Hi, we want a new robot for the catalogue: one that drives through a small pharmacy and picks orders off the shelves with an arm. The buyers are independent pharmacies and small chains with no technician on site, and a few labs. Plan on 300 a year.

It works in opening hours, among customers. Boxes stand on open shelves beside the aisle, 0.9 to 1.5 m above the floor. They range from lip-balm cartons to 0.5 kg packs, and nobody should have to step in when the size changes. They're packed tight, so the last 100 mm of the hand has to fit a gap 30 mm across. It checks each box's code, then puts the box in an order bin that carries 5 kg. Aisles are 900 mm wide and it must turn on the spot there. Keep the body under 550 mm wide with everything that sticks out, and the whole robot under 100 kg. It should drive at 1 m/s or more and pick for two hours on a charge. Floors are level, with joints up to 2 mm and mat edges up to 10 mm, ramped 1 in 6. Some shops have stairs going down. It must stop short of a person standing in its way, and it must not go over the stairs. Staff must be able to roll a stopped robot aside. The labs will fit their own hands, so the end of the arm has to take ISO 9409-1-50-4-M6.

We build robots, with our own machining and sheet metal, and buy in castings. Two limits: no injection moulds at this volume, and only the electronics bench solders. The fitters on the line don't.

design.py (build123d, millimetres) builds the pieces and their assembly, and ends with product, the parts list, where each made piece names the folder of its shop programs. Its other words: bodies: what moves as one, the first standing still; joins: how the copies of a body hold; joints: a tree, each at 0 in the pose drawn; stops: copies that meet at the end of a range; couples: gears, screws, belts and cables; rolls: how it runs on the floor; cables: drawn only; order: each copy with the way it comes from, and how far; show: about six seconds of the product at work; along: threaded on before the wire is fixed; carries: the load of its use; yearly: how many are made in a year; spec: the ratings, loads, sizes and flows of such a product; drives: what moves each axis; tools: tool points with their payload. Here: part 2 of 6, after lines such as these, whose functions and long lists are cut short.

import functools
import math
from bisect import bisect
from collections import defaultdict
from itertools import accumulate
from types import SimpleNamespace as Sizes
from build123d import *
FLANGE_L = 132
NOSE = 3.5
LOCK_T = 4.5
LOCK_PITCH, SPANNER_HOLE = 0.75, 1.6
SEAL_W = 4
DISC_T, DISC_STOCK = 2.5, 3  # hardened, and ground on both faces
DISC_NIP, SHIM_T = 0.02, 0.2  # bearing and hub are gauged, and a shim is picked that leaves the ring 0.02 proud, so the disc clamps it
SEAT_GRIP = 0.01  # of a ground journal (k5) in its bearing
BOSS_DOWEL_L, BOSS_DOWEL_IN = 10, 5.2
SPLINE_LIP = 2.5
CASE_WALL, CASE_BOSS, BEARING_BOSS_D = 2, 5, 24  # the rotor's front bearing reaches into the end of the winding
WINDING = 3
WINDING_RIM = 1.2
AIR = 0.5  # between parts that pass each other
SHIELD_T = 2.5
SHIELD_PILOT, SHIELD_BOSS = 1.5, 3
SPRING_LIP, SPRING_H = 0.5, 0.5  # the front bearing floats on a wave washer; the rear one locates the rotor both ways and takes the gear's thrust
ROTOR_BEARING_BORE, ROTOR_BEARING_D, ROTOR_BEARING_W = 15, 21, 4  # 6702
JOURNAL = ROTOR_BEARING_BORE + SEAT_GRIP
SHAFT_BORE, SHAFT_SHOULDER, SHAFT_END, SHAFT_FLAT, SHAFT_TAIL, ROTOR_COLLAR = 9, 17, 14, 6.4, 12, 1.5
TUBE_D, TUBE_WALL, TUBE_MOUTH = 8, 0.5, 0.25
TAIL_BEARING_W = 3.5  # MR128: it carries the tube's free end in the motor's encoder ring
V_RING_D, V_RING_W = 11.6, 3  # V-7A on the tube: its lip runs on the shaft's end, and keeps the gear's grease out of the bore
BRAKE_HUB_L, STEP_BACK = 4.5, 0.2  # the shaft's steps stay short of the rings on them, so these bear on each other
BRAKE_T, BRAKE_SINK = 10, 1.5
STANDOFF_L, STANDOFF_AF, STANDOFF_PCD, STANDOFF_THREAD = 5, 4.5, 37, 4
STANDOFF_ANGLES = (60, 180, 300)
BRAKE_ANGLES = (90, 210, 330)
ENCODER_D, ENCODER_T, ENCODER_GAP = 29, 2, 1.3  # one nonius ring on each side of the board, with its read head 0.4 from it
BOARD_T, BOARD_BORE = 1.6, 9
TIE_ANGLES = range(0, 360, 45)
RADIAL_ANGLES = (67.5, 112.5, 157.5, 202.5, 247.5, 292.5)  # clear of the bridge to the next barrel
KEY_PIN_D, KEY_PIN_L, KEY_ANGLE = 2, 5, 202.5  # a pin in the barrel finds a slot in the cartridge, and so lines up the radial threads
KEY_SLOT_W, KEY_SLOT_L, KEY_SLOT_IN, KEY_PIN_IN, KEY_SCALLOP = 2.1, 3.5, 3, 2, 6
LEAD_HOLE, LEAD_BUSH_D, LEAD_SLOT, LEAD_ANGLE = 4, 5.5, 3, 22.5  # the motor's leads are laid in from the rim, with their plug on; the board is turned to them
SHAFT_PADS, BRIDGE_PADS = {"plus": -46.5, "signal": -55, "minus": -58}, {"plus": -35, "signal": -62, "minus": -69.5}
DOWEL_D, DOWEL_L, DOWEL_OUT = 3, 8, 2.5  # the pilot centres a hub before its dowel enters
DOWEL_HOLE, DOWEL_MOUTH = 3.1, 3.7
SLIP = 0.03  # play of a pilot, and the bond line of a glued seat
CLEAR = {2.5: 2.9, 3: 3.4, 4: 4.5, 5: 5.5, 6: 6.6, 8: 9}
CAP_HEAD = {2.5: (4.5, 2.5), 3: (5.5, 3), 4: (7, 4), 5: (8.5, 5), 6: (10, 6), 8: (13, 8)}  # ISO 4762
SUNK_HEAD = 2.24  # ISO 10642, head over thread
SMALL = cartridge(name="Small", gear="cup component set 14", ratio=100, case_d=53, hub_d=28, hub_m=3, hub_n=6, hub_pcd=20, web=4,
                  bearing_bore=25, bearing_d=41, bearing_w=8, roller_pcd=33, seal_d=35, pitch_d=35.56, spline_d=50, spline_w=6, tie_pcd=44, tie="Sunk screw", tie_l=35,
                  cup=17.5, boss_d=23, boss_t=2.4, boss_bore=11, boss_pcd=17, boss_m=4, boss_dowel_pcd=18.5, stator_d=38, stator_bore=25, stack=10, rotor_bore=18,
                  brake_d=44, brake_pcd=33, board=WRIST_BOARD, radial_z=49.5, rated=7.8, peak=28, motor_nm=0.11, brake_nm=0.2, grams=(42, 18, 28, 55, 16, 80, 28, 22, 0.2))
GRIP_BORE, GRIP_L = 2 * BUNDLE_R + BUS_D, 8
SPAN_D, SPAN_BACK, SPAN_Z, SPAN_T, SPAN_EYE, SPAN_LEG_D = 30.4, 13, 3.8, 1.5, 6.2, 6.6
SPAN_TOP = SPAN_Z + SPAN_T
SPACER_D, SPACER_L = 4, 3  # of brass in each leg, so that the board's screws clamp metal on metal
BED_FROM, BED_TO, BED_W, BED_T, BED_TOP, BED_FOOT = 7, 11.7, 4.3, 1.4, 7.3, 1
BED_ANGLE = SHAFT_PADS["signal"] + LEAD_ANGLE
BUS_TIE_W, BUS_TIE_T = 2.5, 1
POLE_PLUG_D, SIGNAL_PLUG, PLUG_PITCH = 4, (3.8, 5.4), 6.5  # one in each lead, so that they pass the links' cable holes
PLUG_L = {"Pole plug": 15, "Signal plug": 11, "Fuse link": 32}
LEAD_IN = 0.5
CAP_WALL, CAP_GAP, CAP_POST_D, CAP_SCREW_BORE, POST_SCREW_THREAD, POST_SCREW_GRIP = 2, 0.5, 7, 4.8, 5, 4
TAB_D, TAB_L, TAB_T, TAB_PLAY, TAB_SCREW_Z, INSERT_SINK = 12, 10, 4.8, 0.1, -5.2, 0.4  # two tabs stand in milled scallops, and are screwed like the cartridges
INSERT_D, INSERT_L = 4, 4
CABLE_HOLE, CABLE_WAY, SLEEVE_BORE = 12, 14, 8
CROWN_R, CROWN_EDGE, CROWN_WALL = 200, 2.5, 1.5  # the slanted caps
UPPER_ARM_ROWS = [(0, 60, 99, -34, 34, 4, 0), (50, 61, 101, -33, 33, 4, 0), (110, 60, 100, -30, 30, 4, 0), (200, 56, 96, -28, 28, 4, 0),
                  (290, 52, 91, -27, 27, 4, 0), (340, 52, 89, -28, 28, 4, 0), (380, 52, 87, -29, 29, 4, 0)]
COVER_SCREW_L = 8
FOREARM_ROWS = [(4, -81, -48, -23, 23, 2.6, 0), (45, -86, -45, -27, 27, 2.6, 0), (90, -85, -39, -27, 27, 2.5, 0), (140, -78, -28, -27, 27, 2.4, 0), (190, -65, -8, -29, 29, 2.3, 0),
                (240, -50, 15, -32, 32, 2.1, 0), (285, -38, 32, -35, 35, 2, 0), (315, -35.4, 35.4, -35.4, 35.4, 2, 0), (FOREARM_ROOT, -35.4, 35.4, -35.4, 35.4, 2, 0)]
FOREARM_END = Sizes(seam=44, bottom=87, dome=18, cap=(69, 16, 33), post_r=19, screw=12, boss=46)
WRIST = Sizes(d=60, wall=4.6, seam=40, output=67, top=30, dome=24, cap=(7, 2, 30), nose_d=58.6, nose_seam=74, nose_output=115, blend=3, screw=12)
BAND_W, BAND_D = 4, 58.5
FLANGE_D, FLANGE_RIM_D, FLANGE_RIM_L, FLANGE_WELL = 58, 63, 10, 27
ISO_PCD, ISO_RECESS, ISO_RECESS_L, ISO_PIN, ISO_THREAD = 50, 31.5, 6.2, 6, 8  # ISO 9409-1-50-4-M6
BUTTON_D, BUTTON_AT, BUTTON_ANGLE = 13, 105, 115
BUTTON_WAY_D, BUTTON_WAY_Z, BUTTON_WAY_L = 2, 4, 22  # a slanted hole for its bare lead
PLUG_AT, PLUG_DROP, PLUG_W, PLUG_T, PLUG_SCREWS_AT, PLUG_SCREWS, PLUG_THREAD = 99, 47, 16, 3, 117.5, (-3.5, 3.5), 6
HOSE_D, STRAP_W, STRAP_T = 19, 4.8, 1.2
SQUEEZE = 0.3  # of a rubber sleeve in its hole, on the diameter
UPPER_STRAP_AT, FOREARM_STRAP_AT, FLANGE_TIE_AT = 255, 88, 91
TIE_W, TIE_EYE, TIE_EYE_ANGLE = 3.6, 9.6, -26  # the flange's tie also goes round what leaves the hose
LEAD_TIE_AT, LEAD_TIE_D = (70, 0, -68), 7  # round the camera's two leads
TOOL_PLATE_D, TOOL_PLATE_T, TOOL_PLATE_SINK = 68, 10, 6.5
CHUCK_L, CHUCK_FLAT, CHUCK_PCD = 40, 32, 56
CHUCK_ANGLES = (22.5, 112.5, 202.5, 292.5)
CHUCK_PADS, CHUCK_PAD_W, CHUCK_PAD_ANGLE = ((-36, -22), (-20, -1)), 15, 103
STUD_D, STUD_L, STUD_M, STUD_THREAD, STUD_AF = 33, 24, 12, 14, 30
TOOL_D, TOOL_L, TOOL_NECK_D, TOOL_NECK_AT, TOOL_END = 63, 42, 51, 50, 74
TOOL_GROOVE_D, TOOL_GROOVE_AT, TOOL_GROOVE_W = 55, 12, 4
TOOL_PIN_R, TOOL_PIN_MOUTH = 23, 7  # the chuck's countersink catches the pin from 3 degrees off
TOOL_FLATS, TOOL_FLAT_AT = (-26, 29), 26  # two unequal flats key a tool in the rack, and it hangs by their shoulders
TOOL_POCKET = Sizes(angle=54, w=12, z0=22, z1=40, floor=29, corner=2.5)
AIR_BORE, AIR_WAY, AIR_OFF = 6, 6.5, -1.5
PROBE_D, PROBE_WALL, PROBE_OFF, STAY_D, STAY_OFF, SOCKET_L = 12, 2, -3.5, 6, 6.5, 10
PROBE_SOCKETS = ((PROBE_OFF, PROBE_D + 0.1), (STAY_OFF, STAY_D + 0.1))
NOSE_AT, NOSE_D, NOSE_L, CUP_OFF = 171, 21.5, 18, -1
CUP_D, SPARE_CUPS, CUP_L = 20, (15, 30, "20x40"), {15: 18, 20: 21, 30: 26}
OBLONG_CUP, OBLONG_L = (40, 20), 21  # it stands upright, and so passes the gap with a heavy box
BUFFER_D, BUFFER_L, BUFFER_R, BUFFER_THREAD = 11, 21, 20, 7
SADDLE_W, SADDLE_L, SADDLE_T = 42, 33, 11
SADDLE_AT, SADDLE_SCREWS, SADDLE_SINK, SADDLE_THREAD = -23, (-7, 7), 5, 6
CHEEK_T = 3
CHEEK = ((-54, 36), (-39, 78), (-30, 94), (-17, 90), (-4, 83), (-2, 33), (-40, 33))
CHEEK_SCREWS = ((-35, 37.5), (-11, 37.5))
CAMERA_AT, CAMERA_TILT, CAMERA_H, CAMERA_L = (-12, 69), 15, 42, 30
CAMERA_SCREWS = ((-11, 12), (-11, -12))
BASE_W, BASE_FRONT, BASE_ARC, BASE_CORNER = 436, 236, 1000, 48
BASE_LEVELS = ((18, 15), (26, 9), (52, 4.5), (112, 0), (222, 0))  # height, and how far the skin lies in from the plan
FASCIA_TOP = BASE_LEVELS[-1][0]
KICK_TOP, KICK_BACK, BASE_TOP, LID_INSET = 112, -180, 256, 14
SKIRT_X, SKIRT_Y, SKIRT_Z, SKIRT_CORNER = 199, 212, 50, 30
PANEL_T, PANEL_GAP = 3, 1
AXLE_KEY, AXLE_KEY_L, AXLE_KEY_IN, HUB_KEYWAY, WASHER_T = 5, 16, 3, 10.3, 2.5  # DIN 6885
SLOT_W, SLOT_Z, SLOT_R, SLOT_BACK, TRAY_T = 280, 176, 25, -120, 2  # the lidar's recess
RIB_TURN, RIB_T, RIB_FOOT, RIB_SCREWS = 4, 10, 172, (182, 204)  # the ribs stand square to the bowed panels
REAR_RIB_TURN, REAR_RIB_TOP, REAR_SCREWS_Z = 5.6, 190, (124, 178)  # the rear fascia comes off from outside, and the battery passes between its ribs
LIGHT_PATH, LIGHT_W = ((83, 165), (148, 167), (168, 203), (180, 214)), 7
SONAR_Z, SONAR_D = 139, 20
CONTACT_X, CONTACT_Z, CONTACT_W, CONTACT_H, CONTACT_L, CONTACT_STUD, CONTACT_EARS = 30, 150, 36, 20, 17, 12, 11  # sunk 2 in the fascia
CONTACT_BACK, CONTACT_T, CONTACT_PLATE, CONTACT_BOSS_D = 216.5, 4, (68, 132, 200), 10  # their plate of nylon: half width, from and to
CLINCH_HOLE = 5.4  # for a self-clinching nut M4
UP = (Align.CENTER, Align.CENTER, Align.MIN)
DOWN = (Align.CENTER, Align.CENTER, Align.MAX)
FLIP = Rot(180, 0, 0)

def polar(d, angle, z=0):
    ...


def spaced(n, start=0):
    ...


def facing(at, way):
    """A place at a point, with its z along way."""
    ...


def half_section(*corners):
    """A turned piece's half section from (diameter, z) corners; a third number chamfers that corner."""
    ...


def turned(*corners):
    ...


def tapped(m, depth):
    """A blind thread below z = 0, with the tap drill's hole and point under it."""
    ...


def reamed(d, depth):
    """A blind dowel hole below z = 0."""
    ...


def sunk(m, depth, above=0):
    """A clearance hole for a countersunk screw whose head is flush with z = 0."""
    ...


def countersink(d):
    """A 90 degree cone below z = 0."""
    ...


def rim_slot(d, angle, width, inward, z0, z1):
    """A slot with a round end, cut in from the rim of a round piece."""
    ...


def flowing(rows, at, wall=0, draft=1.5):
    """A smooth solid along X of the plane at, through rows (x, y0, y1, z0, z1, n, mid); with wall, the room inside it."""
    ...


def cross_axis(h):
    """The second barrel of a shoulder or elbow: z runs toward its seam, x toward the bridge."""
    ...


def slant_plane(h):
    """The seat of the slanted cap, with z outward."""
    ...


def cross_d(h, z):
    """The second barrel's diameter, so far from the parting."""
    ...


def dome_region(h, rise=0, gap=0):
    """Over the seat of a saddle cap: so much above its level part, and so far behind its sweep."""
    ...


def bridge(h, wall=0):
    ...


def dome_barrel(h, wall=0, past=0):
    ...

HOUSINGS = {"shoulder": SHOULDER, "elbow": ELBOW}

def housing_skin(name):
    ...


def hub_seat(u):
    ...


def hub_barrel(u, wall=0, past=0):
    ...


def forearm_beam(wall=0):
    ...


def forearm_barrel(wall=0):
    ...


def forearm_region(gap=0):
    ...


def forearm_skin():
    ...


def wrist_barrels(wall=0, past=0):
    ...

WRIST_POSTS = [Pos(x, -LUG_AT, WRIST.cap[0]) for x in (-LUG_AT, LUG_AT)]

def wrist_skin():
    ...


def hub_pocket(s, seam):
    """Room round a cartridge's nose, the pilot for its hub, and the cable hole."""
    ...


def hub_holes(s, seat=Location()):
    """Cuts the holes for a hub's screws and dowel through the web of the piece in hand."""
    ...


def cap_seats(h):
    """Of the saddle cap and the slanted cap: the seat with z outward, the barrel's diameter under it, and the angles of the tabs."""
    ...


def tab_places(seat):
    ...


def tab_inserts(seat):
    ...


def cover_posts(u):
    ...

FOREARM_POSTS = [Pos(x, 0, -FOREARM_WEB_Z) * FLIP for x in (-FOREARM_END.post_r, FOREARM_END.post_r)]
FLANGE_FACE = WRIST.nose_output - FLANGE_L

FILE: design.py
PLUG_FLAT = FLANGE_D / 2 - 0.8
PLUG_PLACES = [facing((-PLUG_FLAT, y, WRIST.nose_output - PLUG_SCREWS_AT), (-1, 0, 0)) for y in PLUG_SCREWS]
BUTTON_SEAT_D = FLANGE_D - 1.6
BUTTON_PLACE = facing(polar(BUTTON_SEAT_D, -BUTTON_ANGLE, WRIST.nose_output - BUTTON_AT), polar(2, -BUTTON_ANGLE))
BUTTON_WAY = facing(polar(BUTTON_SEAT_D, -BUTTON_ANGLE, BUTTON_WAY_Z), polar(8, -BUTTON_ANGLE, 3))


def flange_blank():
    back, rim = WRIST.nose_output - WRIST.nose_seam - BAND_W, FLANGE_FACE + FLANGE_RIM_L
    with BuildPart() as flange:
        revolve(half_section((0, -SMALL.web), (FLANGE_WELL, -SMALL.web), (FLANGE_WELL, FLANGE_FACE + ISO_RECESS_L), (ISO_RECESS, FLANGE_FACE + ISO_RECESS_L), (ISO_RECESS, FLANGE_FACE, LEAD_IN),
                             (FLANGE_RIM_D, FLANGE_FACE, 1), (FLANGE_RIM_D, rim, LEAD_IN), (FLANGE_D, rim), (FLANGE_D, back), (0, back)), Axis.Z)
        add(hub_pocket(SMALL, back), mode=Mode.SUBTRACT)
    return flange.part


def make_tool_flange():
    with BuildPart() as flange:
        add(flange_blank())
        hub_holes(SMALL)
        with Locations(*[Pos(polar(ISO_PCD, a, FLANGE_FACE)) * FLIP for a in spaced(4, 45)]):
            add(tapped(6, ISO_THREAD), mode=Mode.SUBTRACT)
        with Locations(Pos(polar(ISO_PCD, 0, FLANGE_FACE)) * FLIP):
            add(reamed(ISO_PIN, ISO_RECESS_L), mode=Mode.SUBTRACT)
        with Locations((-PLUG_FLAT, 0, FLANGE_FACE + FLANGE_RIM_L)):  # flat for the plug bracket
            Box(2, 20, FLANGE_L - FLANGE_RIM_L - PLUG_AT, align=(Align.MAX, Align.CENTER, Align.MIN), mode=Mode.SUBTRACT)
        with Locations(*PLUG_PLACES):
            add(tapped(2.5, PLUG_THREAD), mode=Mode.SUBTRACT)
        with Locations(BUTTON_PLACE):
            Cylinder(BUTTON_D / 2 + 0.5, 2, align=UP, mode=Mode.SUBTRACT)
        with Locations(BUTTON_WAY * Pos(0, 0, 1)):
            Cylinder(BUTTON_WAY_D / 2, BUTTON_WAY_L, align=DOWN, mode=Mode.SUBTRACT)
    return flange.part


def make_wrist_band():
    return tube(BAND_D, (BAND_D - SMALL.case_d - 0.4) / 2, BAND_W - AIR)


def tabbed(outside, rooms, seat):
    """A cap: a shell that lies on its seat, with two tabs that reach into the barrel."""
    back = TAB_D / 2 - TAB_PLAY - TAB_T
    with BuildPart() as hollow:
        add(rooms)
        with Locations(*[p * Pos(back, 0, -1) for p in tab_places(seat)]):
            Box(TAB_D, TAB_D, 40, align=(Align.MIN, Align.CENTER, Align.MIN), mode=Mode.SUBTRACT)
    with BuildPart() as cap:
        add(outside)
        add(hollow.part, mode=Mode.SUBTRACT)
        with BuildSketch(*tab_places(seat)):
            Circle(TAB_D / 2 - TAB_PLAY)
            add(span(back, TAB_D, -TAB_D, TAB_D), mode=Mode.INTERSECT)
        extrude(amount=AIR - TAB_L)
        chamfer([e for e in cap.edges().filter_by(GeomType.CIRCLE) if Plane(seat.at).to_local_coords(e @ 0.5).Z < 1 - TAB_L], LEAD_IN)
        with Locations(*tab_inserts(seat)):
            Cylinder(INSERT_D / 2, 2 * TAB_T, mode=Mode.SUBTRACT)
    return cap.part


def capped(outside, rooms, posts, screw_l):
    """A cap: a shell that stands on two posts, through which go screws of that length."""
    head = screw_l - POST_SCREW_GRIP
    with BuildPart() as hollow:
        add(rooms)
        with Locations(*posts):
            Cylinder(CAP_POST_D / 2, 40, align=UP, mode=Mode.SUBTRACT)
    with BuildPart() as cap:
        add(outside)
        add(hollow.part, mode=Mode.SUBTRACT)
        with Locations(*posts):
            Cylinder(CAP_POST_D / 2, 2 * CAP_WALL + 1, align=UP)
            Cylinder(CAP_POST_D / 2, head - 1, align=UP)
            Cylinder(CLEAR[2.5] / 2, screw_l, align=UP, mode=Mode.SUBTRACT)
        with Locations(*[p * Pos(0, 0, head) for p in posts]):
            Cylinder(CAP_SCREW_BORE / 2, 20, align=UP, mode=Mode.SUBTRACT)
    return cap.part


def make_dome_cap(name):
    h = HOUSINGS[name]
    return tabbed(housing_skin(name) & dome_region(h, gap=CAP_GAP), [dome_barrel(h, CAP_WALL), bridge(h, CAP_WALL)], cap_seats(h)[0])


def crown(h, wall=0, gap=0):
    """The shallow dome over a slanted seat."""
    r = cross_d(h, h.slant_at) / 2
    top = CROWN_EDGE + (r / math.cos(math.radians(h.slant))) ** 2 / (2 * CROWN_R)
    with BuildPart() as dome:
        with Locations(cross_axis(h)):
            Cylinder(r - wall, 80)
        with Locations(slant_plane(h) * Pos(0, 0, top - CROWN_R)):
            Sphere(CROWN_R - wall, rotation=(0, -90, 0), mode=Mode.INTERSECT)
        split(bisect_by=Plane(slant_plane(h)).offset(gap))
    return dome.part


def make_slant_cap(name):
    h = HOUSINGS[name]
    return tabbed(crown(h), [crown(h, CROWN_WALL, -1)], cap_seats(h)[1])


def make_forearm_cap():
    return capped(forearm_skin() & forearm_region(CAP_GAP), [forearm_barrel(CAP_WALL), forearm_beam(CAP_WALL)], FOREARM_POSTS, FOREARM_END.screw)


def make_wrist_cap():
    with BuildPart() as region:
        add(dome_region(WRIST, gap=CAP_GAP))
        with Locations(*WRIST_POSTS):
            Cylinder(CAP_POST_D / 2, WRIST.top, align=UP)
    return capped(wrist_skin() & region.part, list(wrist_barrels(CAP_WALL)), WRIST_POSTS, WRIST.screw)


def make_hub_cover(u):
    opening = hub_seat(u) * Pos(0, 0, -u.size.web - 2) * Cylinder(u.cover / 2 - CAP_GAP, 20, align=DOWN)
    return capped(hub_barrel(u) & opening, [hub_barrel(u, CAP_WALL)], cover_posts(u), COVER_SCREW_L)


# ================================================================ joint cartridge, made pieces
def tie_places(s, z):
    return [Pos(polar(s.tie_pcd, a, z)) for a in TIE_ANGLES]


def lock_core(s):
    return s.lock_d - LOCK_PITCH - 0.05


def bearing_housing_blank(s):
    lip, pilot = s.spline_z + SPLINE_LIP, s.spline_d + SLIP
    return turned((s.lock_d, NOSE), (s.case_d - 0.1, NOSE, LEAD_IN), (s.case_d - 0.1, lip), (pilot, lip, 0.3), (pilot, s.spline_z), (s.pitch_d + 2, s.spline_z), (s.pitch_d + 2, s.disc_z),
                  (s.bearing_d, s.disc_z), (s.bearing_d, s.bearing_z + 1.8, 0.3), (lock_core(s), s.bearing_z + 1.8), (lock_core(s), s.bearing_z + 0.3), (s.lock_d, s.bearing_z + 0.3))


def make_bearing_housing(s):
    with BuildPart() as housing:
        add(bearing_housing_blank(s))
        with Locations(*tie_places(s, s.spline_z)):
            add(tapped(3, s.tie_l - s.brake_z + s.spline_z + 1), mode=Mode.SUBTRACT)
    return housing.part


def lock_ring_blank(s):
    return turned((s.seal_d, NOSE, 0.3), (s.lock_d, NOSE, 0.4), (s.lock_d, s.bearing_z, 0.4), (s.seal_d, s.bearing_z, LEAD_IN))


def spanner_holes(s):
    return [polar((s.seal_d + s.lock_d) / 2 - 0.4, a, NOSE) for a in (0, 180)]


def make_lock_ring(s):
    with BuildPart() as ring:
        add(lock_ring_blank(s))
        with Locations(*spanner_holes(s)):
            Cylinder(SPANNER_HOLE / 2, LOCK_T, align=UP, mode=Mode.SUBTRACT)
    return ring.part


def hub_blank(s):
    back, spigot, bore, tip = s.disc_z - DISC_NIP, s.boss_bore - SLIP, TUBE_D + 0.05, s.cup_z + s.boss_t - 0.3
    shoulder, journal = s.bearing_z - SHIM_T, s.bearing_bore + SEAT_GRIP
    return turned((bore, 0, 0.3), (s.hub_d, 0, LEAD_IN), (s.hub_d, shoulder), (journal, shoulder), (journal, back, LEAD_IN), (spigot, back), (spigot, tip, 0.3), (bore, tip))


def boss_places(s, z):
    return [Pos(polar(s.boss_pcd, a, z)) for a in spaced(s.hub_n)]


def boss_dowels(s, z):
    """Two dowels between the screws take the flexspline's torque with them."""
    return [Pos(polar(s.boss_dowel_pcd, a, z)) for a in spaced(2, s.hub_angles[0])]


def make_output_hub(s):
    with BuildPart() as hub:
        add(hub_blank(s))
        with Locations(*[Pos(polar(s.hub_pcd, a)) * FLIP for a in s.hub_angles]):
            add(tapped(s.hub_m, hub_screw_l(s) - s.web + 1), mode=Mode.SUBTRACT)
        with Locations(Pos(polar(s.hub_pcd, 180)) * FLIP):
            add(reamed(DOWEL_D, DOWEL_L - DOWEL_OUT), mode=Mode.SUBTRACT)
        with Locations(*boss_places(s, s.disc_z - DISC_NIP)):
            add(tapped(s.boss_m, s.boss_thread), mode=Mode.SUBTRACT)
        with Locations(*boss_dowels(s, s.disc_z - DISC_NIP)):
            add(reamed(DOWEL_D, BOSS_DOWEL_IN), mode=Mode.SUBTRACT)
    return hub.part


def hub_screw_l(s):
    return 4 + 2 * s.hub_m


def make_clamp_disc(s, thickness=DISC_T):
    with BuildPart() as disc:
        with BuildSketch():
            Circle(s.bearing_bore / 2 + 3)
            Circle(s.boss_bore / 2 + 0.1, mode=Mode.SUBTRACT)
            with Locations(*boss_places(s, 0)):
                Circle(CLEAR[s.boss_m] / 2, mode=Mode.SUBTRACT)
            with Locations(*boss_dowels(s, 0)):
                Circle(DOWEL_HOLE / 2, mode=Mode.SUBTRACT)
        extrude(amount=thickness)
    return disc.part


def motor_case_blank(s):
    lip, pilot, wall, room = s.case_z - SPLINE_LIP, s.spline_d + SLIP, s.case_z + CASE_BOSS, s.stator_d - 2 * WINDING_RIM
    return turned((pilot, lip, 0.3), (s.case_d, lip), (s.case_d, s.shield_z, LEAD_IN), (s.stator_d + SLIP, s.shield_z, LEAD_IN), (s.stator_d + SLIP, s.stack_z), (room, s.stack_z), (room, wall),
                  (ROTOR_BEARING_D, wall, 0.3), (ROTOR_BEARING_D, s.case_z + SPRING_LIP), (ROTOR_BEARING_D - 2, s.case_z + SPRING_LIP), (ROTOR_BEARING_D - 2, s.case_z), (pilot, s.case_z))


def case_threads(s):
    return [facing(polar(s.case_d, a, s.radial_z), polar(2, a)) for a in RADIAL_ANGLES]


def make_motor_case(s):
    with BuildPart() as case:
        add(motor_case_blank(s))
        add(ring(BEARING_BOSS_D, s.stator_d - 2 * WINDING_RIM, s.case_z + CASE_WALL, s.stack_z), mode=Mode.SUBTRACT)  # room for the winding
        add(rim_slot(s.case_d, KEY_ANGLE, KEY_SLOT_W, KEY_SLOT_IN, s.shield_z - KEY_SLOT_L, s.shield_z), mode=Mode.SUBTRACT)
        with Locations(*tie_places(s, s.case_z)):
            Cylinder(CLEAR[3] / 2, s.shield_z - s.case_z, align=UP, mode=Mode.SUBTRACT)
        with Locations(*case_threads(s)):
            Cylinder(1.5, (s.case_d - s.stator_d) / 2 + 0.5, align=DOWN, mode=Mode.SUBTRACT)  # M3
    return case.part


def end_shield_blank(s):
    """The locating bearing is glued in against a lip, and the brake closes its seat."""
    boss, front, floor, seat = s.shield_z - SHIELD_BOSS, s.shield_z - SHIELD_PILOT, s.rotor_bearings[1], ROTOR_BEARING_D + SLIP
    return turned((ROTOR_BEARING_D - 2, boss), (BEARING_BOSS_D, boss), (BEARING_BOSS_D, front), (s.stator_d, front, 0.3), (s.stator_d, s.shield_z), (s.case_d - 0.2, s.shield_z),
                  (s.case_d - 0.2, s.brake_z, 0.3), (seat, s.brake_z, 0.3), (seat, floor), (ROTOR_BEARING_D - 2, floor))


def make_end_shield(s):
    with BuildPart() as shield:
        add(end_shield_blank(s))
        with Locations(*tie_places(s, s.brake_z)):
            if s.tie == "Sunk screw":  # under the brake
                add(sunk(3, SHIELD_T + SHIELD_PILOT), mode=Mode.SUBTRACT)
            else:
                Hole(CLEAR[3] / 2)
        with Locations(*[polar(s.brake_pcd, a, s.brake_z) for a in BRAKE_ANGLES]):
            Hole(1.25)  # M2.5
        with Locations(polar(2 * s.lead_r, LEAD_ANGLE, s.brake_z)):
            Hole(LEAD_BUSH_D / 2)
        add(rim_slot(s.case_d, LEAD_ANGLE, LEAD_SLOT, s.case_d / 2 - s.lead_r, s.shield_z - SHIELD_PILOT, s.brake_z), mode=Mode.SUBTRACT)
        with Locations(polar(s.case_d, KEY_ANGLE, s.brake_z)):  # the barrel's pin passes here
            Hole(KEY_SCALLOP / 2)
    return shield.part


def rotor_shaft_blank(s):
    (front, _), (hub, tail) = shaft_flats(s)
    seat, first, second, end = s.rotor_bore - SLIP, s.rotor_bearings[0] + ROTOR_BEARING_W, s.rotor_bearings[1], s.stack_z + s.stack
    return turned((SHAFT_BORE, front), (SHAFT_END, front, 0.3), (SHAFT_END, s.case_z - AIR), (JOURNAL, s.case_z - AIR, 0.2), (JOURNAL, first), (SHAFT_SHOULDER, first), (SHAFT_SHOULDER, s.stack_z),
                  (seat, s.stack_z, 0.2), (seat, end), (s.rotor_bore + 2, end), (s.rotor_bore + 2, end + ROTOR_COLLAR), (SHAFT_SHOULDER, end + ROTOR_COLLAR), (SHAFT_SHOULDER, second), (JOURNAL, second),
                  (JOURNAL, hub, 0.2), (SHAFT_END, hub), (SHAFT_END, tail, 0.3), (SHAFT_TAIL, tail), (SHAFT_TAIL, s.tail_z, 0.2), (SHAFT_BORE, s.tail_z, LEAD_IN))


def shaft_flats(s):
    """From and to: the flats that drive the wave generator and the brake's hub."""
    return (s.spline_z + AIR, s.case_z - AIR), (s.brake_z - STEP_BACK, s.brake_z + BRAKE_HUB_L - STEP_BACK)


def make_rotor_shaft(s):
    with BuildPart() as shaft:
        add(rotor_shaft_blank(s))
        for z0, z1 in shaft_flats(s):
            with Locations((SHAFT_FLAT, 0, z0)):
                Box(2, SHAFT_END, z1 - z0, align=(Align.MIN, Align.CENTER, Align.MIN), mode=Mode.SUBTRACT)
    return shaft.part


def tube(d, wall, length):
    with BuildPart() as part:
        with BuildSketch():
            Circle(d / 2)
            Circle(d / 2 - wall, mode=Mode.SUBTRACT)
        extrude(amount=length)
    return part.part


def tube_l(s):
    return s.board_top + ENCODER_GAP + ENCODER_T - 1


def make_cable_tube(s):
    bore = TUBE_D - 2 * TUBE_WALL
    return turned((bore, 0, TUBE_MOUTH), (TUBE_D, 0), (TUBE_D, tube_l(s)), (bore, tube_l(s), TUBE_MOUTH))


BOARD_HOLES = [polar(STANDOFF_PCD, a - LEAD_ANGLE)[:2] for a in STANDOFF_ANGLES]


def make_joint_board(b):
    with BuildPart() as board:
        with BuildSketch():
            Circle(b.d / 2)
            Circle(BOARD_BORE / 2, mode=Mode.SUBTRACT)
            with Locations(*BOARD_HOLES):
                Circle(1.35, mode=Mode.SUBTRACT)
            with Locations(*[polar(2 * b.pad_r, pads[pole]) for pads in (SHAFT_PADS, BRIDGE_PADS) for pole in ("plus", "minus")]):
                Circle(b.pad_hole / 2, mode=Mode.SUBTRACT)
        extrude(amount=BOARD_T)
    return board.part


SPAN_LEGS = [Pos(polar(STANDOFF_PCD, a)) for a in STANDOFF_ANGLES[::2]]
ACROSS_BED = Plane((0, 0, 0), x_dir=polar(2, BED_ANGLE + 90), z_dir=polar(2, BED_ANGLE))


def bed_section(load=0, grow=0):
    """Across the bed, with what is tied to it."""
    return span(-BED_W / 2 - grow, BED_W / 2 + grow, BED_TOP - BED_T - grow, BED_TOP + load + grow, 0.5 + grow)

def make_lead_bridge():  # it spans the output's encoder ring; the leads come up through its eye, and are tied to its bed
    with BuildPart() as part:
        with BuildSketch(Plane.XY.offset(SPAN_Z)):
            Circle(SPAN_D / 2)
            add(span(-SPAN_BACK, SPAN_D, -SPAN_D, SPAN_D), mode=Mode.INTERSECT)
            for a in STANDOFF_ANGLES[::2]:
                Rectangle(STANDOFF_PCD / 2, SPAN_LEG_D - 1, rotation=a, align=(Align.MIN, Align.CENTER))
        extrude(amount=SPAN_T)
        with Locations(*SPAN_LEGS):
            Cylinder(SPAN_LEG_D / 2, SPAN_TOP, align=UP)
            Cylinder(SPACER_D / 2 + 0.05, SPAN_TOP, align=UP, mode=Mode.SUBTRACT)
            with Locations((0, 0, SPACER_L)):
                Cylinder(CAP_SCREW_BORE / 2, SPAN_TOP, align=UP, mode=Mode.SUBTRACT)
        add(turned((0, 0), (SPAN_EYE, 0), (SPAN_EYE, SPAN_TOP - LEAD_IN), (SPAN_EYE + 2 * LEAD_IN, SPAN_TOP), (0, SPAN_TOP)), mode=Mode.SUBTRACT)
        extrude(ACROSS_BED.offset(BED_FROM) * span(-BED_W / 2, BED_W / 2, SPAN_Z, BED_TOP - BED_T / 2), amount=BED_TO - BED_FROM)
        extrude(ACROSS_BED.offset(BED_FROM + BED_FOOT) * span(-BED_W, BED_W, 0, BED_TOP), amount=BED_TO - BED_FROM - 2 * BED_FOOT, mode=Mode.SUBTRACT)  # the tie's way
        extrude(ACROSS_BED.offset(BED_FROM) * bed_section(), amount=BED_TO - BED_FROM)
    return part.part


# ================================================================ joint cartridge, bought pieces
def ring(bore, d, z0, z1):
    return turned((bore, z0), (d, z0), (d, z1), (bore, z1))


def flatted_bore():
    """The D-bore that goes on an end of the rotor shaft."""
    with BuildSketch() as bore:
        Circle((SHAFT_END + SLIP) / 2)
        with Locations((SHAFT_FLAT + SLIP, 0)):
            Rectangle(2, SHAFT_END, align=(Align.MIN, Align.CENTER), mode=Mode.SUBTRACT)
    return bore.sketch


def make_circular_spline(s):
    with BuildPart() as spline:
        revolve(half_section((1.002 * s.pitch_d, s.spline_z), (s.spline_d, s.spline_z, LEAD_IN), (s.spline_d, s.case_z, LEAD_IN), (1.002 * s.pitch_d, s.case_z)), Axis.Z)
        with Locations(*tie_places(s, s.case_z)):
            Hole(1.75)
    return spline.part


def make_flexspline(s):
    d, wall = 0.993 * s.pitch_d, 0.6
    with BuildPart() as cup:
        revolve(half_section((s.boss_bore, s.cup_z), (s.boss_d, s.cup_z), (s.boss_d, s.cup_z + 0.6), (d, s.cup_z + 0.6, 1.2), (d, s.case_z - AIR), (d - 2 * wall, s.case_z - AIR),
                             (d - 2 * wall, s.cup_z + 0.6 + wall, 0.9), (s.boss_d, s.cup_z + 0.6 + wall), (s.boss_d, s.cup_z + s.boss_t), (s.boss_bore, s.cup_z + s.boss_t)), Axis.Z)
        with Locations(*boss_places(s, s.cup_z)):
            Hole(CLEAR[s.boss_m] / 2)
        with Locations(*boss_dowels(s, s.cup_z)):
            Hole((DOWEL_D + SLIP) / 2)
    return cup.part


def make_wave_generator(s):
    d, (z0, z1) = 0.993 * s.pitch_d - 1.4, shaft_flats(s)[0]
    with BuildPart() as plug:
        revolve(half_section((0, z0), (d, z0), (d, z1), (d - 2, z1), (d - 2, z1 - 1), (d - 8, z1 - 1), (d - 8, z1), (0, z1)), Axis.Z)
        extrude(flatted_bore(), amount=s.ring_z, mode=Mode.SUBTRACT)
    return plug.part


def make_output_bearing_outer(s):
    pitch, mid = s.roller_pcd, s.bearing_z + s.bearing_w / 2
    return turned((pitch + 0.5, s.bearing_z), (s.bearing_d, s.bearing_z, LEAD_IN), (s.bearing_d, s.disc_z, LEAD_IN), (pitch + 0.5, s.disc_z), (pitch + 0.5, mid + 2), (pitch + 4.5, mid), (pitch + 0.5, mid - 2))


def make_output_bearing_inner(s):  # the row of crossed rollers is drawn as a ridge on this ring
    pitch, mid = s.roller_pcd, s.bearing_z + s.bearing_w / 2
    return turned((s.bearing_bore, s.bearing_z, LEAD_IN), (pitch - 0.5, s.bearing_z), (pitch - 0.5, mid - 2.4), (pitch + 4.3, mid), (pitch - 0.5, mid + 2.4), (pitch - 0.5, s.disc_z), (s.bearing_bore, s.disc_z, LEAD_IN))


def make_bearing_shim(s):
    return ring(s.bearing_bore + 0.1, s.hub_d, s.bearing_z - SHIM_T, s.bearing_z)


def make_output_seal(s):
    back, outer = NOSE + SEAL_W, s.seal_d + SQUEEZE
    return turned((s.hub_d + 1, NOSE), (outer, NOSE), (outer, back), (s.seal_d - 2, back), (s.seal_d - 2, NOSE + 1.2), (s.hub_d + 2.4, NOSE + 1.2), (s.hub_d + 1.6, back - 0.5), (s.hub_d - SQUEEZE, back - 1))


def make_stator(s):
    end, outer, inner = s.stack_z + s.stack, s.stator_d - 2 * WINDING_RIM - 1, s.stator_bore + 0.6
    return turned((s.stator_bore, s.stack_z), (inner, s.stack_z), (inner, s.stack_z - WINDING, 1), (outer, s.stack_z - WINDING, 1), (outer, s.stack_z), (s.stator_d, s.stack_z),
                  (s.stator_d, end), (outer, end), (outer, end + WINDING, 1), (inner, end + WINDING, 1), (inner, end), (s.stator_bore, end))


def make_rotor(s):
    return ring(s.rotor_bore, s.stator_bore - 1.2, s.stack_z, s.stack_z + s.stack)


def make_rotor_bearing_outer():
    return turned((18.6, 0), (ROTOR_BEARING_D, 0, 0.2), (ROTOR_BEARING_D, ROTOR_BEARING_W, 0.2), (18.6, ROTOR_BEARING_W), (18.6, 2.6), (19.6, 2), (18.6, 1.4))


def make_rotor_bearing_inner():  # the row of balls is drawn as a ridge on this ring
    return turned((ROTOR_BEARING_BORE, 0, 0.2), (17.4, 0), (17.4, 0.8), (19.5, 2), (17.4, 3.2), (17.4, ROTOR_BEARING_W), (ROTOR_BEARING_BORE, ROTOR_BEARING_W, 0.2))


def make_wave_spring():  # drawn flat, as high as it is fitted
    return ring(18.6, ROTOR_BEARING_D - 0.3, 0, SPRING_H)


def make_tail_bearing_outer():
    w = TAIL_BEARING_W
    return turned((10.7, 0), (SHAFT_TAIL, 0, 0.1), (SHAFT_TAIL, w, 0.1), (10.7, w), (10.7, w / 2 + 0.4), (11.3, w / 2), (10.7, w / 2 - 0.4))


def make_tail_bearing_inner():  # the row of balls is drawn as a ridge on this ring
    w = TAIL_BEARING_W
    return turned((TUBE_D, 0, 0.1), (9.1, 0), (9.1, w / 2 - 1.2), (11.2, w / 2), (9.1, w / 2 + 1.2), (9.1, w), (TUBE_D, w, 0.1))


def make_v_ring():  # its lip presses on z = 0
    bore = TUBE_D - SQUEEZE
    return turned((bore, -V_RING_W), (V_RING_D - 0.8, -V_RING_W), (V_RING_D, -1.4), (TUBE_D + 1.2, -1.4), (V_RING_D + 0.4, -0.3), (V_RING_D, 0.2), (bore, -1))


def make_brake_body(s):
    room = s.brake_pcd - 4
    with BuildPart() as body:
        revolve(half_section((19, s.brake_z), (s.brake_d, s.brake_z), (s.brake_d, s.ring_z, 0.3), (18, s.ring_z), (18, s.brake_z + 2.7), (room, s.brake_z + 2.7), (room, s.brake_z + 1.3), (19, s.brake_z + 1.3)), Axis.Z)
        with Locations(*[polar(s.brake_pcd, a, s.ring_z) for a in BRAKE_ANGLES]):
            CounterBoreHole(CLEAR[2.5] / 2, CAP_SCREW_BORE / 2, BRAKE_SINK)
        with Locations(*[polar(STANDOFF_PCD, a, s.ring_z) for a in STANDOFF_ANGLES]):
            Cylinder(1.25, 6, align=DOWN, mode=Mode.SUBTRACT)
        add(rim_slot(s.case_d, LEAD_ANGLE, LEAD_HOLE, s.case_d / 2 - s.lead_r + LEAD_HOLE / 2, s.brake_z, s.ring_z), mode=Mode.SUBTRACT)  # for the motor's leads
    return body.part


def make_brake_disc(s):  # the lining slides on its hub, with which it is drawn as one
    z0, z1, d = s.brake_z, s.brake_z + BRAKE_HUB_L, s.brake_pcd - 9
    with BuildPart() as disc:
        revolve(half_section((0, z0), (17, z0), (17, s.brake_z + 1.4), (d, s.brake_z + 1.4), (d, s.brake_z + 2.6), (17, s.brake_z + 2.6), (17, z1), (0, z1)), Axis.Z)
        extrude(flatted_bore(), amount=s.ring_z, mode=Mode.SUBTRACT)
    return disc.part


def make_lead_bush():  # its slit along one side is left out
    return ring(LEAD_HOLE, LEAD_BUSH_D + SQUEEZE, 0, SHIELD_T)


def make_bus_sleeve():  # it lines a link's cable hole
    return ring(SLEEVE_BORE, CABLE_HOLE + SQUEEZE, -SMALL.web, 0)


def make_lead_grip(leads_d):  # squeezed between the leads and the cable tube
    return ring(leads_d - SQUEEZE, TUBE_D - 2 * TUBE_WALL + SQUEEZE, 0, GRIP_L)


def make_bed_tie(load):
    with BuildPart() as tie:
        with BuildSketch(ACROSS_BED.offset((BED_FROM + BED_TO - BUS_TIE_W) / 2)):
            add(bed_section(load, BUS_TIE_T))
            add(bed_section(load), mode=Mode.SUBTRACT)
        extrude(amount=BUS_TIE_W)
    return tie.part


def make_bridge_spacer():
    return ring(2.7, SPACER_D, 0, SPACER_L)


def make_round_plug(name):  # both halves, mated
    return turned((0, 0), (POLE_PLUG_D, 0, 0.6), (POLE_PLUG_D, PLUG_L[name], 0.6), (0, PLUG_L[name]))


def make_flat_plug(high, wide, length):  # both halves, mated
    with BuildPart() as plug:
        Box(high, wide, length, align=UP)
        chamfer(plug.edges().filter_by(Axis.Z), 0.4)
    return plug.part


def make_motor_encoder_ring():  # its hub is the collar behind the brake's hub and the locating bearing
    face, end = STANDOFF_L - ENCODER_GAP, BRAKE_HUB_L - BRAKE_T
    return turned((SHAFT_TAIL + SLIP, end), (16, end), (16, face - ENCODER_T), (ENCODER_D, face - ENCODER_T), (ENCODER_D, face), (SHAFT_TAIL + SLIP, face))


def make_output_encoder_ring():
    return ring(TUBE_D + SLIP, ENCODER_D, ENCODER_GAP, ENCODER_GAP + ENCODER_T)


def make_standoff():
    with BuildPart() as standoff:
        with BuildSketch():
            RegularPolygon(STANDOFF_AF / 2, 6, major_radius=False)
        extrude(amount=STANDOFF_L)
        Cylinder(1.25, 4.5, align=DOWN)
        with Locations((0, 0, STANDOFF_L)):
            Cylinder(1.25, STANDOFF_THREAD, align=DOWN, mode=Mode.SUBTRACT)
    return standoff.part


# ================================================================ standard fasteners
@functools.cache
def cap_screw(m, length):
    d, high = CAP_HEAD[m]
    with BuildPart() as screw:
        revolve(half_section((0, -length), (m, -length, 0.1 * m), (m, 0), (d, 0), (d, high, 0.08 * m), (0, high)), Axis.Z)
        with BuildSketch(Plane.XY.offset(high)):
            RegularPolygon(0.4 * m, 6, major_radius=False)
        extrude(amount=-0.55 * m, mode=Mode.SUBTRACT)
    return screw.part


@functools.cache
def sunk_screw(m, length):
    d = SUNK_HEAD * m
    with BuildPart() as screw:
        revolve(half_section((0, -length), (m, -length, 0.1 * m), (m, (m - d) / 2), (d, 0), (0, 0)), Axis.Z)
        with BuildSketch():
            RegularPolygon(0.32 * m, 6, major_radius=False)
        extrude(amount=-0.4 * m, mode=Mode.SUBTRACT)
    return screw.part


@functools.cache
def button_screw(m, length):
    d, high = 1.9 * m, 0.55 * m
    with BuildPart() as screw:
        revolve(half_section((0, -length), (m, -length, 0.1 * m), (m, 0), (d, 0), (d, 0.15 * high), (0.72 * d, 0.7 * high), (0.42 * d, high), (0, high)), Axis.Z)
        with BuildSketch(Plane.XY.offset(high)):
            RegularPolygon(0.31 * m, 6, major_radius=False)
        extrude(amount=-0.33 * m, mode=Mode.SUBTRACT)
    return screw.part


@functools.cache
def tapping_screw(length):
    with BuildPart() as screw:
        revolve(half_section((0, -length), (0.7, -length), (3.5, 2.8 - length), (3.5, 0), (6.6, 0), (6.6, 2.9, 1.1), (0, 2.9)), Axis.Z)
        with Locations((0, 0, 2.9)):
            Box(3.4, 0.8, 2.4, mode=Mode.SUBTRACT)
            Box(0.8, 3.4, 2.4, mode=Mode.SUBTRACT)
    return screw.part


@functools.cache
def dowel(d, length):
    end = min(0.1 * d, 0.3)
    return turned((0, 0), (d, 0, end), (d, length, end), (0, length))


@functools.cache
def hex_nut(m, flats, high):
    with BuildPart() as nut:
        with BuildSketch():
            RegularPolygon(flats / 2, 6, major_radius=False)
            Circle(m / 2, mode=Mode.SUBTRACT)
        extrude(amount=high)
    return nut.part


def make_insert():
    return ring(3, INSERT_D, -INSERT_L, 0)


def make_clinch_nut():
    return turned((4, -0.9), (CLINCH_HOLE, -0.9), (CLINCH_HOLE, 0), (7.9, 0), (7.9, 2), (4, 2))


@functools.cache
def parallel_key():  # DIN 6885 A
    with BuildPart() as key:
        with BuildSketch():
            SlotOverall(AXLE_KEY_L, AXLE_KEY)
        extrude(amount=AXLE_KEY)
        chamfer(key.edges().filter_by(Plane.XY), 0.3)
    return key.part

# ================================================================ tools and what rides on the flange; z runs toward the cup, x is up
def make_tool_plate():
    with BuildPart() as plate:
        add(tool_plate_blank())
        with Locations(*[polar(ISO_PCD, a, TOOL_PLATE_T) for a in spaced(4, 45)]):
            CounterBoreHole(CLEAR[6] / 2, 5.5, TOOL_PLATE_SINK)
        with Locations(polar(ISO_PCD, 0, TOOL_PLATE_T)):
            Hole(ISO_PIN / 2)
        with Locations(*[polar(CHUCK_PCD, a, TOOL_PLATE_T) for a in CHUCK_ANGLES]):
            Hole(2)  # M4
    return plate.part


def tool_plate_blank():
    spigot = ISO_RECESS - SLIP
    return turned((CABLE_HOLE, -5), (spigot, -5, LEAD_IN), (spigot, 0), (TOOL_PLATE_D, 0, 1), (TOOL_PLATE_D, TOOL_PLATE_T, LEAD_IN), (ISO_RECESS, TOOL_PLATE_T, LEAD_IN),
                  (ISO_RECESS, TOOL_PLATE_T - 3), (CABLE_HOLE, TOOL_PLATE_T - 3))


def make_changer_chuck():  # its locking balls and its seal on the stud are left out
    spigot, back = ISO_RECESS - SLIP, -CHUCK_L
    with BuildPart() as chuck:
        revolve(half_section((0, back - 2.5), (spigot, back - 2.5, LEAD_IN), (spigot, back), (TOOL_PLATE_D, back, 1), (TOOL_PLATE_D, -19), (TOOL_PLATE_D - 2, -19), (TOOL_PLATE_D - 2, -17.5),
                             (TOOL_PLATE_D, -17.5), (TOOL_PLATE_D, 0, 1), (STUD_D + 0.1, 0, 1), (STUD_D + 0.1, -STUD_L - 0.5), (0, -STUD_L - 0.5)), Axis.Z)
        with Locations((CHUCK_FLAT, 0, 0)):
            Box(5, 50, 2 * CHUCK_L, align=(Align.MIN, Align.CENTER, Align.CENTER), mode=Mode.SUBTRACT)
        with Locations(*[polar(CHUCK_PCD, a) for a in CHUCK_ANGLES]):
            CounterBoreHole(CLEAR[4] / 2, 3.8, CHUCK_L - 8)
        with Locations(*[facing((CHUCK_FLAT, 0, SADDLE_AT + dz), (1, 0, 0)) for dz in SADDLE_SCREWS]):
            Cylinder(2, 8, align=DOWN, mode=Mode.SUBTRACT)
        with Locations((-TOOL_PIN_R, 0, 0)):
            Cylinder(2.05, 7, align=DOWN, mode=Mode.SUBTRACT)
            add(countersink(TOOL_PIN_MOUTH), mode=Mode.SUBTRACT)
        for z0, z1 in CHUCK_PADS:
            with Locations(Rot(0, 0, CHUCK_PAD_ANGLE) * Pos(TOOL_PLATE_D / 2, 0, z0)):
                Box(4, CHUCK_PAD_W, z1 - z0, align=UP)
        with Locations(Rot(0, 0, 62) * facing((TOOL_PLATE_D / 2 - 3, 0, -13), (1, 0, 0))):  # the lock's solenoid and its two screws
            Box(20, 14, 7, align=UP)
            with Locations((-5, 0, 7), (5, 0, 7)):
                Cylinder(2.5, 1.5, align=UP)
    return chuck.part


def make_changer_stud():
    with BuildPart() as stud:
        revolve(half_section((AIR_BORE, -STUD_L), (STUD_D - 8, -STUD_L), (STUD_D, 7 - STUD_L), (STUD_D, -9), (STUD_D - 4, -7), (STUD_D - 4, -4), (STUD_D, -3), (STUD_D, 0),
                             (STUD_M, 0), (STUD_M, 12, 0.8), (AIR_BORE, 12)), Axis.Z)
        with BuildSketch(Plane.XY.offset(-STUD_L)):  # spanner flats on its head
            Circle(STUD_D)
            RegularPolygon(STUD_AF / 2, 6, major_radius=False, mode=Mode.SUBTRACT)
        extrude(amount=STUD_L - 7, mode=Mode.SUBTRACT)
    return stud.part


def tool_body_blank():
    g0, g1 = TOOL_GROOVE_AT, TOOL_GROOVE_AT + TOOL_GROOVE_W
    return turned((0, 0), (TOOL_D, 0, 1), (TOOL_D, g0), (TOOL_GROOVE_D, g0), (TOOL_GROOVE_D, g1), (TOOL_D, g1), (TOOL_D, TOOL_L), (TOOL_NECK_D, TOOL_NECK_AT), (TOOL_NECK_D, TOOL_END, 2), (0, TOOL_END))


def probe_sockets(z):
    """Cuts the sockets for probe and stay, their mouths at z, in the piece in hand."""
    for off, d in PROBE_SOCKETS:
        with Locations((off, 0, z)):
            Cylinder(d / 2, 2 * SOCKET_L, mode=Mode.SUBTRACT)


def tool_pocket():
    """The outline of the pocket in a tool's side, on its floor, turned to face +X."""
    p = TOOL_POCKET
    return Plane.YZ.offset(p.floor) * span(-p.w / 2, p.w / 2, p.z0, p.z1, p.corner)


def make_tool_body():
    with BuildPart() as body:
        add(tool_body_blank())
        with Locations(FLIP):
            add(tapped(STUD_M, STUD_THREAD), mode=Mode.SUBTRACT)
        with Locations((AIR_OFF, 0, 0)):  # the air way
            Cylinder(AIR_WAY / 2, TOOL_END, align=UP, mode=Mode.SUBTRACT)
        with Locations(Pos(-TOOL_PIN_R, 0, 0) * FLIP):
            add(reamed(4, 6), mode=Mode.SUBTRACT)
        probe_sockets(TOOL_END)
        with Locations((-BUFFER_R, 0, TOOL_END), (BUFFER_R, 0, TOOL_END)):
            add(tapped(4, BUFFER_THREAD), mode=Mode.SUBTRACT)
        for y in TOOL_FLATS:
            with Locations((0, y + math.copysign(5, y), TOOL_FLAT_AT)):
                Box(TOOL_D, 10, TOOL_END, align=UP, mode=Mode.SUBTRACT)
        extrude(Rot(0, 0, TOOL_POCKET.angle) * tool_pocket(), amount=5, mode=Mode.SUBTRACT)
    return body.part


PROBE_L = NOSE_AT - TOOL_END + 2 * SOCKET_L


def make_probe():
    return tube(PROBE_D, PROBE_WALL, PROBE_L)


def make_probe_stay():
    with BuildPart() as stay:
        Cylinder(STAY_D / 2, PROBE_L, align=UP)
    return stay.part


def probe_nose_blank():
    return turned((0, 0), (NOSE_D, 0, LEAD_IN), (NOSE_D, NOSE_L, 3), (0, NOSE_L))


def make_probe_nose():
    with BuildPart() as nose:
        add(probe_nose_blank())
        probe_sockets(0)
        with Locations((CUP_OFF, 0, NOSE_L)):
            Hole(2.5)  # M5
    return nose.part


def make_suction_cup(d):
    lip = CUP_L[d]
    fold, waist = 0.43 * lip, 0.6 * lip
    with BuildPart() as cup:
        revolve(half_section((2.2, -4.5), (5, -4.5, 0.4), (5, 0), (9, 0), (9, 3), (10, fold - 3), (0.92 * d, fold), (0.55 * d, waist), (d, lip - 0.5), (d, lip), (d - 1.4, lip),
                             (0.55 * d - 2, waist), (0.92 * d - 3.4, fold), (2.2, fold - 2)), Axis.Z)
    return cup.part


def oblong_plan(width):
    with BuildSketch() as plan:
        SlotCenterToCenter(OBLONG_CUP[0] - OBLONG_CUP[1], width)
    return plan.sketch


def oblong(*levels):
    """A solid through upright oblongs (width, z)."""
    with BuildPart() as part:
        loft([Pos(0, 0, z) * oblong_plan(width) for width, z in levels], ruled=True)
    return part.part


def make_oblong_cup():  # it is set upright, and threadlocker holds it there
    w, lip = OBLONG_CUP[1], OBLONG_L
    with BuildPart() as cup:
        add(oblong((10, lip - 15), (w - 1.6, lip - 12), (w - 9, lip - 8.4), (w, lip - 0.5), (w, lip)))
        add(turned((0, -4.5), (5, -4.5, 0.4), (5, 0), (9, 0), (9, lip - 14.5), (0, lip - 14.5)))
        add(oblong((4, lip - 14), (w - 5, lip - 12), (w - 11, lip - 8.4), (w - 1.4, lip), (w - 1.4, lip + 1)), mode=Mode.SUBTRACT)
        bored(2.2, [(0, 0, lip)], lip + 5)
    return cup.part


def make_buffer():
    return turned((0, -6), (4, -6, 0.4), (4, 0), (BUFFER_D - 3, 0), (BUFFER_D - 3, 4), (BUFFER_D, 4, 1), (BUFFER_D, BUFFER_L - 5), (BUFFER_D - 5, BUFFER_L), (0, BUFFER_L))


SADDLE_THREADS = [facing((at - SADDLE_AT, side * SADDLE_W / 2, up - CHUCK_FLAT), (0, side, 0)) for at, up in CHEEK_SCREWS for side in (-1, 1)]


def make_camera_saddle():
    with BuildPart() as saddle_block:
        Box(SADDLE_L, SADDLE_W, SADDLE_T, align=UP)
        with Locations(*[(x, 0, SADDLE_T) for x in SADDLE_SCREWS]):
            CounterBoreHole(CLEAR[4] / 2, 4, SADDLE_SINK)
        with Locations(*SADDLE_THREADS):
            add(tapped(3, SADDLE_THREAD), mode=Mode.SUBTRACT)
    return saddle_block.part


CAMERA_PLACE = Pos(*CAMERA_AT) * Rot(0, 0, -CAMERA_TILT)
CHEEK_HOLES = [*CHEEK_SCREWS, *[tuple((CAMERA_PLACE * Pos(*p)).position)[:2] for p in CAMERA_SCREWS]]


def make_camera_cheek():
    with BuildPart() as cheek:
        with BuildSketch() as outline:
            Polygon(*CHEEK[::-1], align=None)
            fillet(outline.vertices(), 3)
            with Locations(*CHEEK_HOLES):
                Circle(CLEAR[3] / 2, mode=Mode.SUBTRACT)
        extrude(amount=CHEEK_T)
    return cheek.part


def make_camera():
    with BuildPart() as camera:
        Box(CAMERA_L, CAMERA_H, SADDLE_W)
        fillet(camera.edges().filter_by(Axis.X), 5)
        with Locations(*[facing((CAMERA_L / 2, 0, z), (1, 0, 0)) for z in (-9, 9)]):
            Cylinder(5, 1.5, align=DOWN, mode=Mode.SUBTRACT)
        with Locations(*[facing((x, y, side * SADDLE_W / 2), (0, 0, side)) for x, y in CAMERA_SCREWS for side in (-1, 1)]):
            Cylinder(1.5, 6, align=DOWN, mode=Mode.SUBTRACT)
    return camera.part


def flange(a, b, t, r, height):
    """A leg bent up from sheet that lies on z = 0, whose flat ends at the line a to b, with the edge on its right."""
    along = Vector(*b) - Vector(*a)
    with BuildPart() as leg:
        with BuildSketch(Plane((*b, 0), x_dir=along.cross(Vector(0, 0, 1)), z_dir=-along)):
            with BuildLine():
                RadiusArc((0, 0), (r + t, r + t), -r - t)
                Polyline((r + t, r + t), (r + t, height), (r, height), (r, r + t))
                RadiusArc((r, r + t), (0, t), r)
                Line((0, t), (0, 0))
            make_face()
        extrude(amount=along.length)
    return leg.part


def span(x0, x1, y0, y1, radius=0):
    """A rectangle by its edges, for a sketch."""
    with BuildSketch() as shape:
        with Locations(((x0 + x1) / 2, (y0 + y1) / 2)):
            RectangleRounded(x1 - x0, y1 - y0, radius) if radius else Rectangle(x1 - x0, y1 - y0)
    return shape.sketch


def drilled(d, points):
    """Round holes in the sketch in hand."""
    with Locations(*points):
        Circle(d / 2, mode=Mode.SUBTRACT)


def bored(d, places, depth):
    """Round holes in the piece in hand, down from each place."""
    with Locations(*places):
        Cylinder(d / 2, depth, align=DOWN, mode=Mode.SUBTRACT)


def make_plug_bracket():
    t, length = PLUG_T, FLANGE_L - FLANGE_RIM_L - PLUG_AT - 0.5
    with BuildPart() as bracket:
        with BuildSketch():
            add(span(2 * t, length, -PLUG_W / 2, PLUG_W / 2))
            drilled(CLEAR[2.5], [(PLUG_SCREWS_AT - PLUG_AT, y) for y in PLUG_SCREWS])
        extrude(amount=t)
        add(flange((2 * t, PLUG_W / 2), (2 * t, -PLUG_W / 2), t, t, PLUG_DROP - PLUG_FLAT + 8))
        bored(8.2, [facing((t, 0, PLUG_DROP - PLUG_FLAT), (1, 0, 0))], t)
    return bracket.part


def make_tool_socket():
    return turned((0, -7), (8, -7), (8, 0), (11, 0), (11, 4), (9, 4), (9, 19), (0, 19))


def make_tool_plug():
    return turned((0, 19), (8, 19), (8, 22), (11, 23), (11, 36), (7, 42), (0, 42))


def make_flange_button():
    return turned((0, 0), (BUTTON_D, 0), (BUTTON_D, 2.5, 0.8), (BUTTON_D - 5, 2.5), (BUTTON_D - 5, 2), (0, 2))


TIE_EYE_AT = polar(FLANGE_D + 2 * STRAP_T + TIE_EYE, -TIE_EYE_ANGLE)


def make_flange_tie():
    with BuildPart() as tie:
        with BuildSketch():
            for grow, mode in ((STRAP_T, Mode.ADD), (0, Mode.SUBTRACT)):
                Circle(FLANGE_D / 2 + grow, mode=mode)
                with Locations(TIE_EYE_AT):
                    Circle(TIE_EYE / 2 + grow, mode=mode)
        extrude(amount=TIE_W)
    return tie.part


def make_lead_tie():
    return ring(LEAD_TIE_D, LEAD_TIE_D + 2 * STRAP_T, -TIE_W / 2, TIE_W / 2)


def strap(rows, at, plane, draft, eye):
    """A tie round a link, with a loop at eye for the hose."""
    with BuildPart() as tie:
        add(flowing(rows, plane, -STRAP_T, draft))
        with Locations(plane.location * Pos(at, 0, 0)):
            Box(STRAP_W, 400, 400, mode=Mode.INTERSECT)
        with Locations(eye):
            Cylinder(HOSE_D / 2 + 0.8 + STRAP_T, STRAP_W - 1)
            Cylinder(HOSE_D / 2 + 0.8, 2 * STRAP_W, mode=Mode.SUBTRACT)
        add(flowing(rows, plane, -0.03, draft), mode=Mode.SUBTRACT)
    return tie.part


def make_upper_strap():
    return strap(UPPER_ARM_ROWS, UPPER_STRAP_AT, Plane((0, 0, 0), x_dir=(0, 0, 1), z_dir=(0, 1, 0)), 1.5, Pos(76, 39, UPPER_STRAP_AT))


def make_forearm_strap():
    return strap(FOREARM_ROWS, FOREARM_STRAP_AT, Plane((0, 0, 0), x_dir=(0, 1, 0), z_dir=(1, 0, 0)), 0, facing((-24.5, 86, -33), (6, 7, 3)))


# ================================================================ base
def base_plan(inset):
    half, r = BASE_W / 2 - inset, BASE_ARC - inset
    with BuildSketch() as plan:
        Rectangle(2 * half, 2 * BASE_FRONT + 10)
        for way in (-1, 1):
            with Locations((0, way * (BASE_ARC - BASE_FRONT))):
                Circle(r, mode=Mode.INTERSECT)
        fillet(plan.vertices(), BASE_CORNER - inset)
    return plan.sketch


@functools.cache
def base_solid(wall=0, past=0):
    levels = [(BASE_LEVELS[0][0] - past, BASE_LEVELS[0][1] + 0.75 * past), *BASE_LEVELS[1:-1], (BASE_LEVELS[-1][0] + past, 0)]
    with BuildPart() as solid:  # where the skin slopes in, the wall is wider across
        loft([Pos(0, 0, z) * base_plan(inset + wall * across) for (z, inset), across in zip(levels, (1.3, 1.15, 1, 1, 1))], ruled=True)
    return solid.part


def slab(x0, x1, y0, y1, z0, z1):
    return Solid.make_box(x1 - x0, y1 - y0, z1 - z0, Plane((x0, y0, z0)))


def base_panel(x0, x1, y0, y1, z0, z1):
    with BuildPart() as panel:
        add(base_solid(0, 5) & slab(x0, x1, y0, y1, z0, z1))
        add(base_solid(PANEL_T, 5), mode=Mode.SUBTRACT)
    return panel.part


def kick_cuts(top=KICK_TOP):
    """Room for the skirts, seen from the front."""
    return [span(*sorted((side * (SKIRT_X - PANEL_GAP / 2), side * (SKIRT_X + 30))), SKIRT_Z - PANEL_GAP, top + 20, 8) for side in (-1, 1)]


def make_kick_panel():
    return pierced(base_panel(-BASE_W, BASE_W, -BASE_FRONT - 1, KICK_BACK, BASE_LEVELS[0][0], KICK_TOP - PANEL_GAP / 2), kick_cuts())


def slot_section():
    """The lidar's recess seen from the front."""
    return span(-SLOT_W / 2, SLOT_W / 2, SLOT_Z, BASE_TOP, SLOT_R)


def light_outline(side, width):
    with BuildSketch() as strip:
        with BuildLine() as path:
            FilletPolyline(*[(side * x, z) for x, z in LIGHT_PATH], radius=24)
        SlotArc(Wire(path.edges()), width)
    return strip.sketch


def front_cuts():
    return [slot_section(), *[light_outline(side, LIGHT_W + 0.4) for side in (-1, 1)], Pos(0, SONAR_Z) * Circle(SONAR_D / 2 + 0.2)]


def rear_cuts():
    return [span(x - CONTACT_W / 2 - 1, x + CONTACT_W / 2 + 1, CONTACT_Z - CONTACT_H / 2 - 1, CONTACT_Z + CONTACT_H / 2 + 1, 4) for x in (-CONTACT_X, CONTACT_X)]


def pierced(blank, cuts):
    with BuildPart() as panel:
        add(blank)
        for cut in cuts:
            extrude(Plane.XZ * cut, amount=BASE_FRONT + 1, dir=(0, -1, 0), mode=Mode.SUBTRACT)
    return panel.part


def make_front_fascia():
    return pierced(base_panel(PANEL_GAP / 2 - SKIRT_X, SKIRT_X - PANEL_GAP / 2, -BASE_FRONT - 1, KICK_BACK, KICK_TOP + PANEL_GAP / 2, FASCIA_TOP), front_cuts())


def rib_place(turn):
    """Square to the front skin, so many degrees from its middle: x runs outward, y is height."""
    return Pos(0, BASE_ARC - BASE_FRONT) * Rot(0, 0, turn) * Plane((RIB_T / 2, BASE_FRONT - BASE_ARC, 0), x_dir=(0, -1, 0), z_dir=(-1, 0, 0)).location


def on_skin(turn, z):
    return rib_place(turn) * facing((BASE_FRONT, z, RIB_T / 2), (1, 0, 0))


CONTACT_BOSSES = [on_skin(way * 3.5, z) for way in (-1, 1) for z in (CONTACT_PLATE[1] + 8, CONTACT_PLATE[2] - 8)]
REAR_SCREWS = [on_skin(way * REAR_RIB_TURN, z) for way in (-1, 1) for z in REAR_SCREWS_Z]

def make_rear_fascia():
    with BuildPart() as fascia:
        add(pierced(base_panel(-BASE_W, BASE_W, -BASE_FRONT - 1, KICK_BACK, BASE_LEVELS[0][0], FASCIA_TOP), kick_cuts(FASCIA_TOP) + rear_cuts()))
        bored(4, raised(REAR_SCREWS + CONTACT_BOSSES, 1), PANEL_T + 2)
    return fascia.part


def skirt_outline():
    """A skirt seen from the side."""
    return span(-SKIRT_Y, SKIRT_Y, SKIRT_Z, BASE_TOP + SKIRT_CORNER, SKIRT_CORNER)


def make_skirt():
    with BuildPart() as skirt:
        add(base_panel(SKIRT_X + PANEL_GAP / 2, BASE_W, -BASE_FRONT, BASE_FRONT, 0, FASCIA_TOP))
        extrude(Plane.YZ * skirt_outline(), amount=BASE_W, dir=(1, 0, 0), mode=Mode.INTERSECT)
    return skirt.part
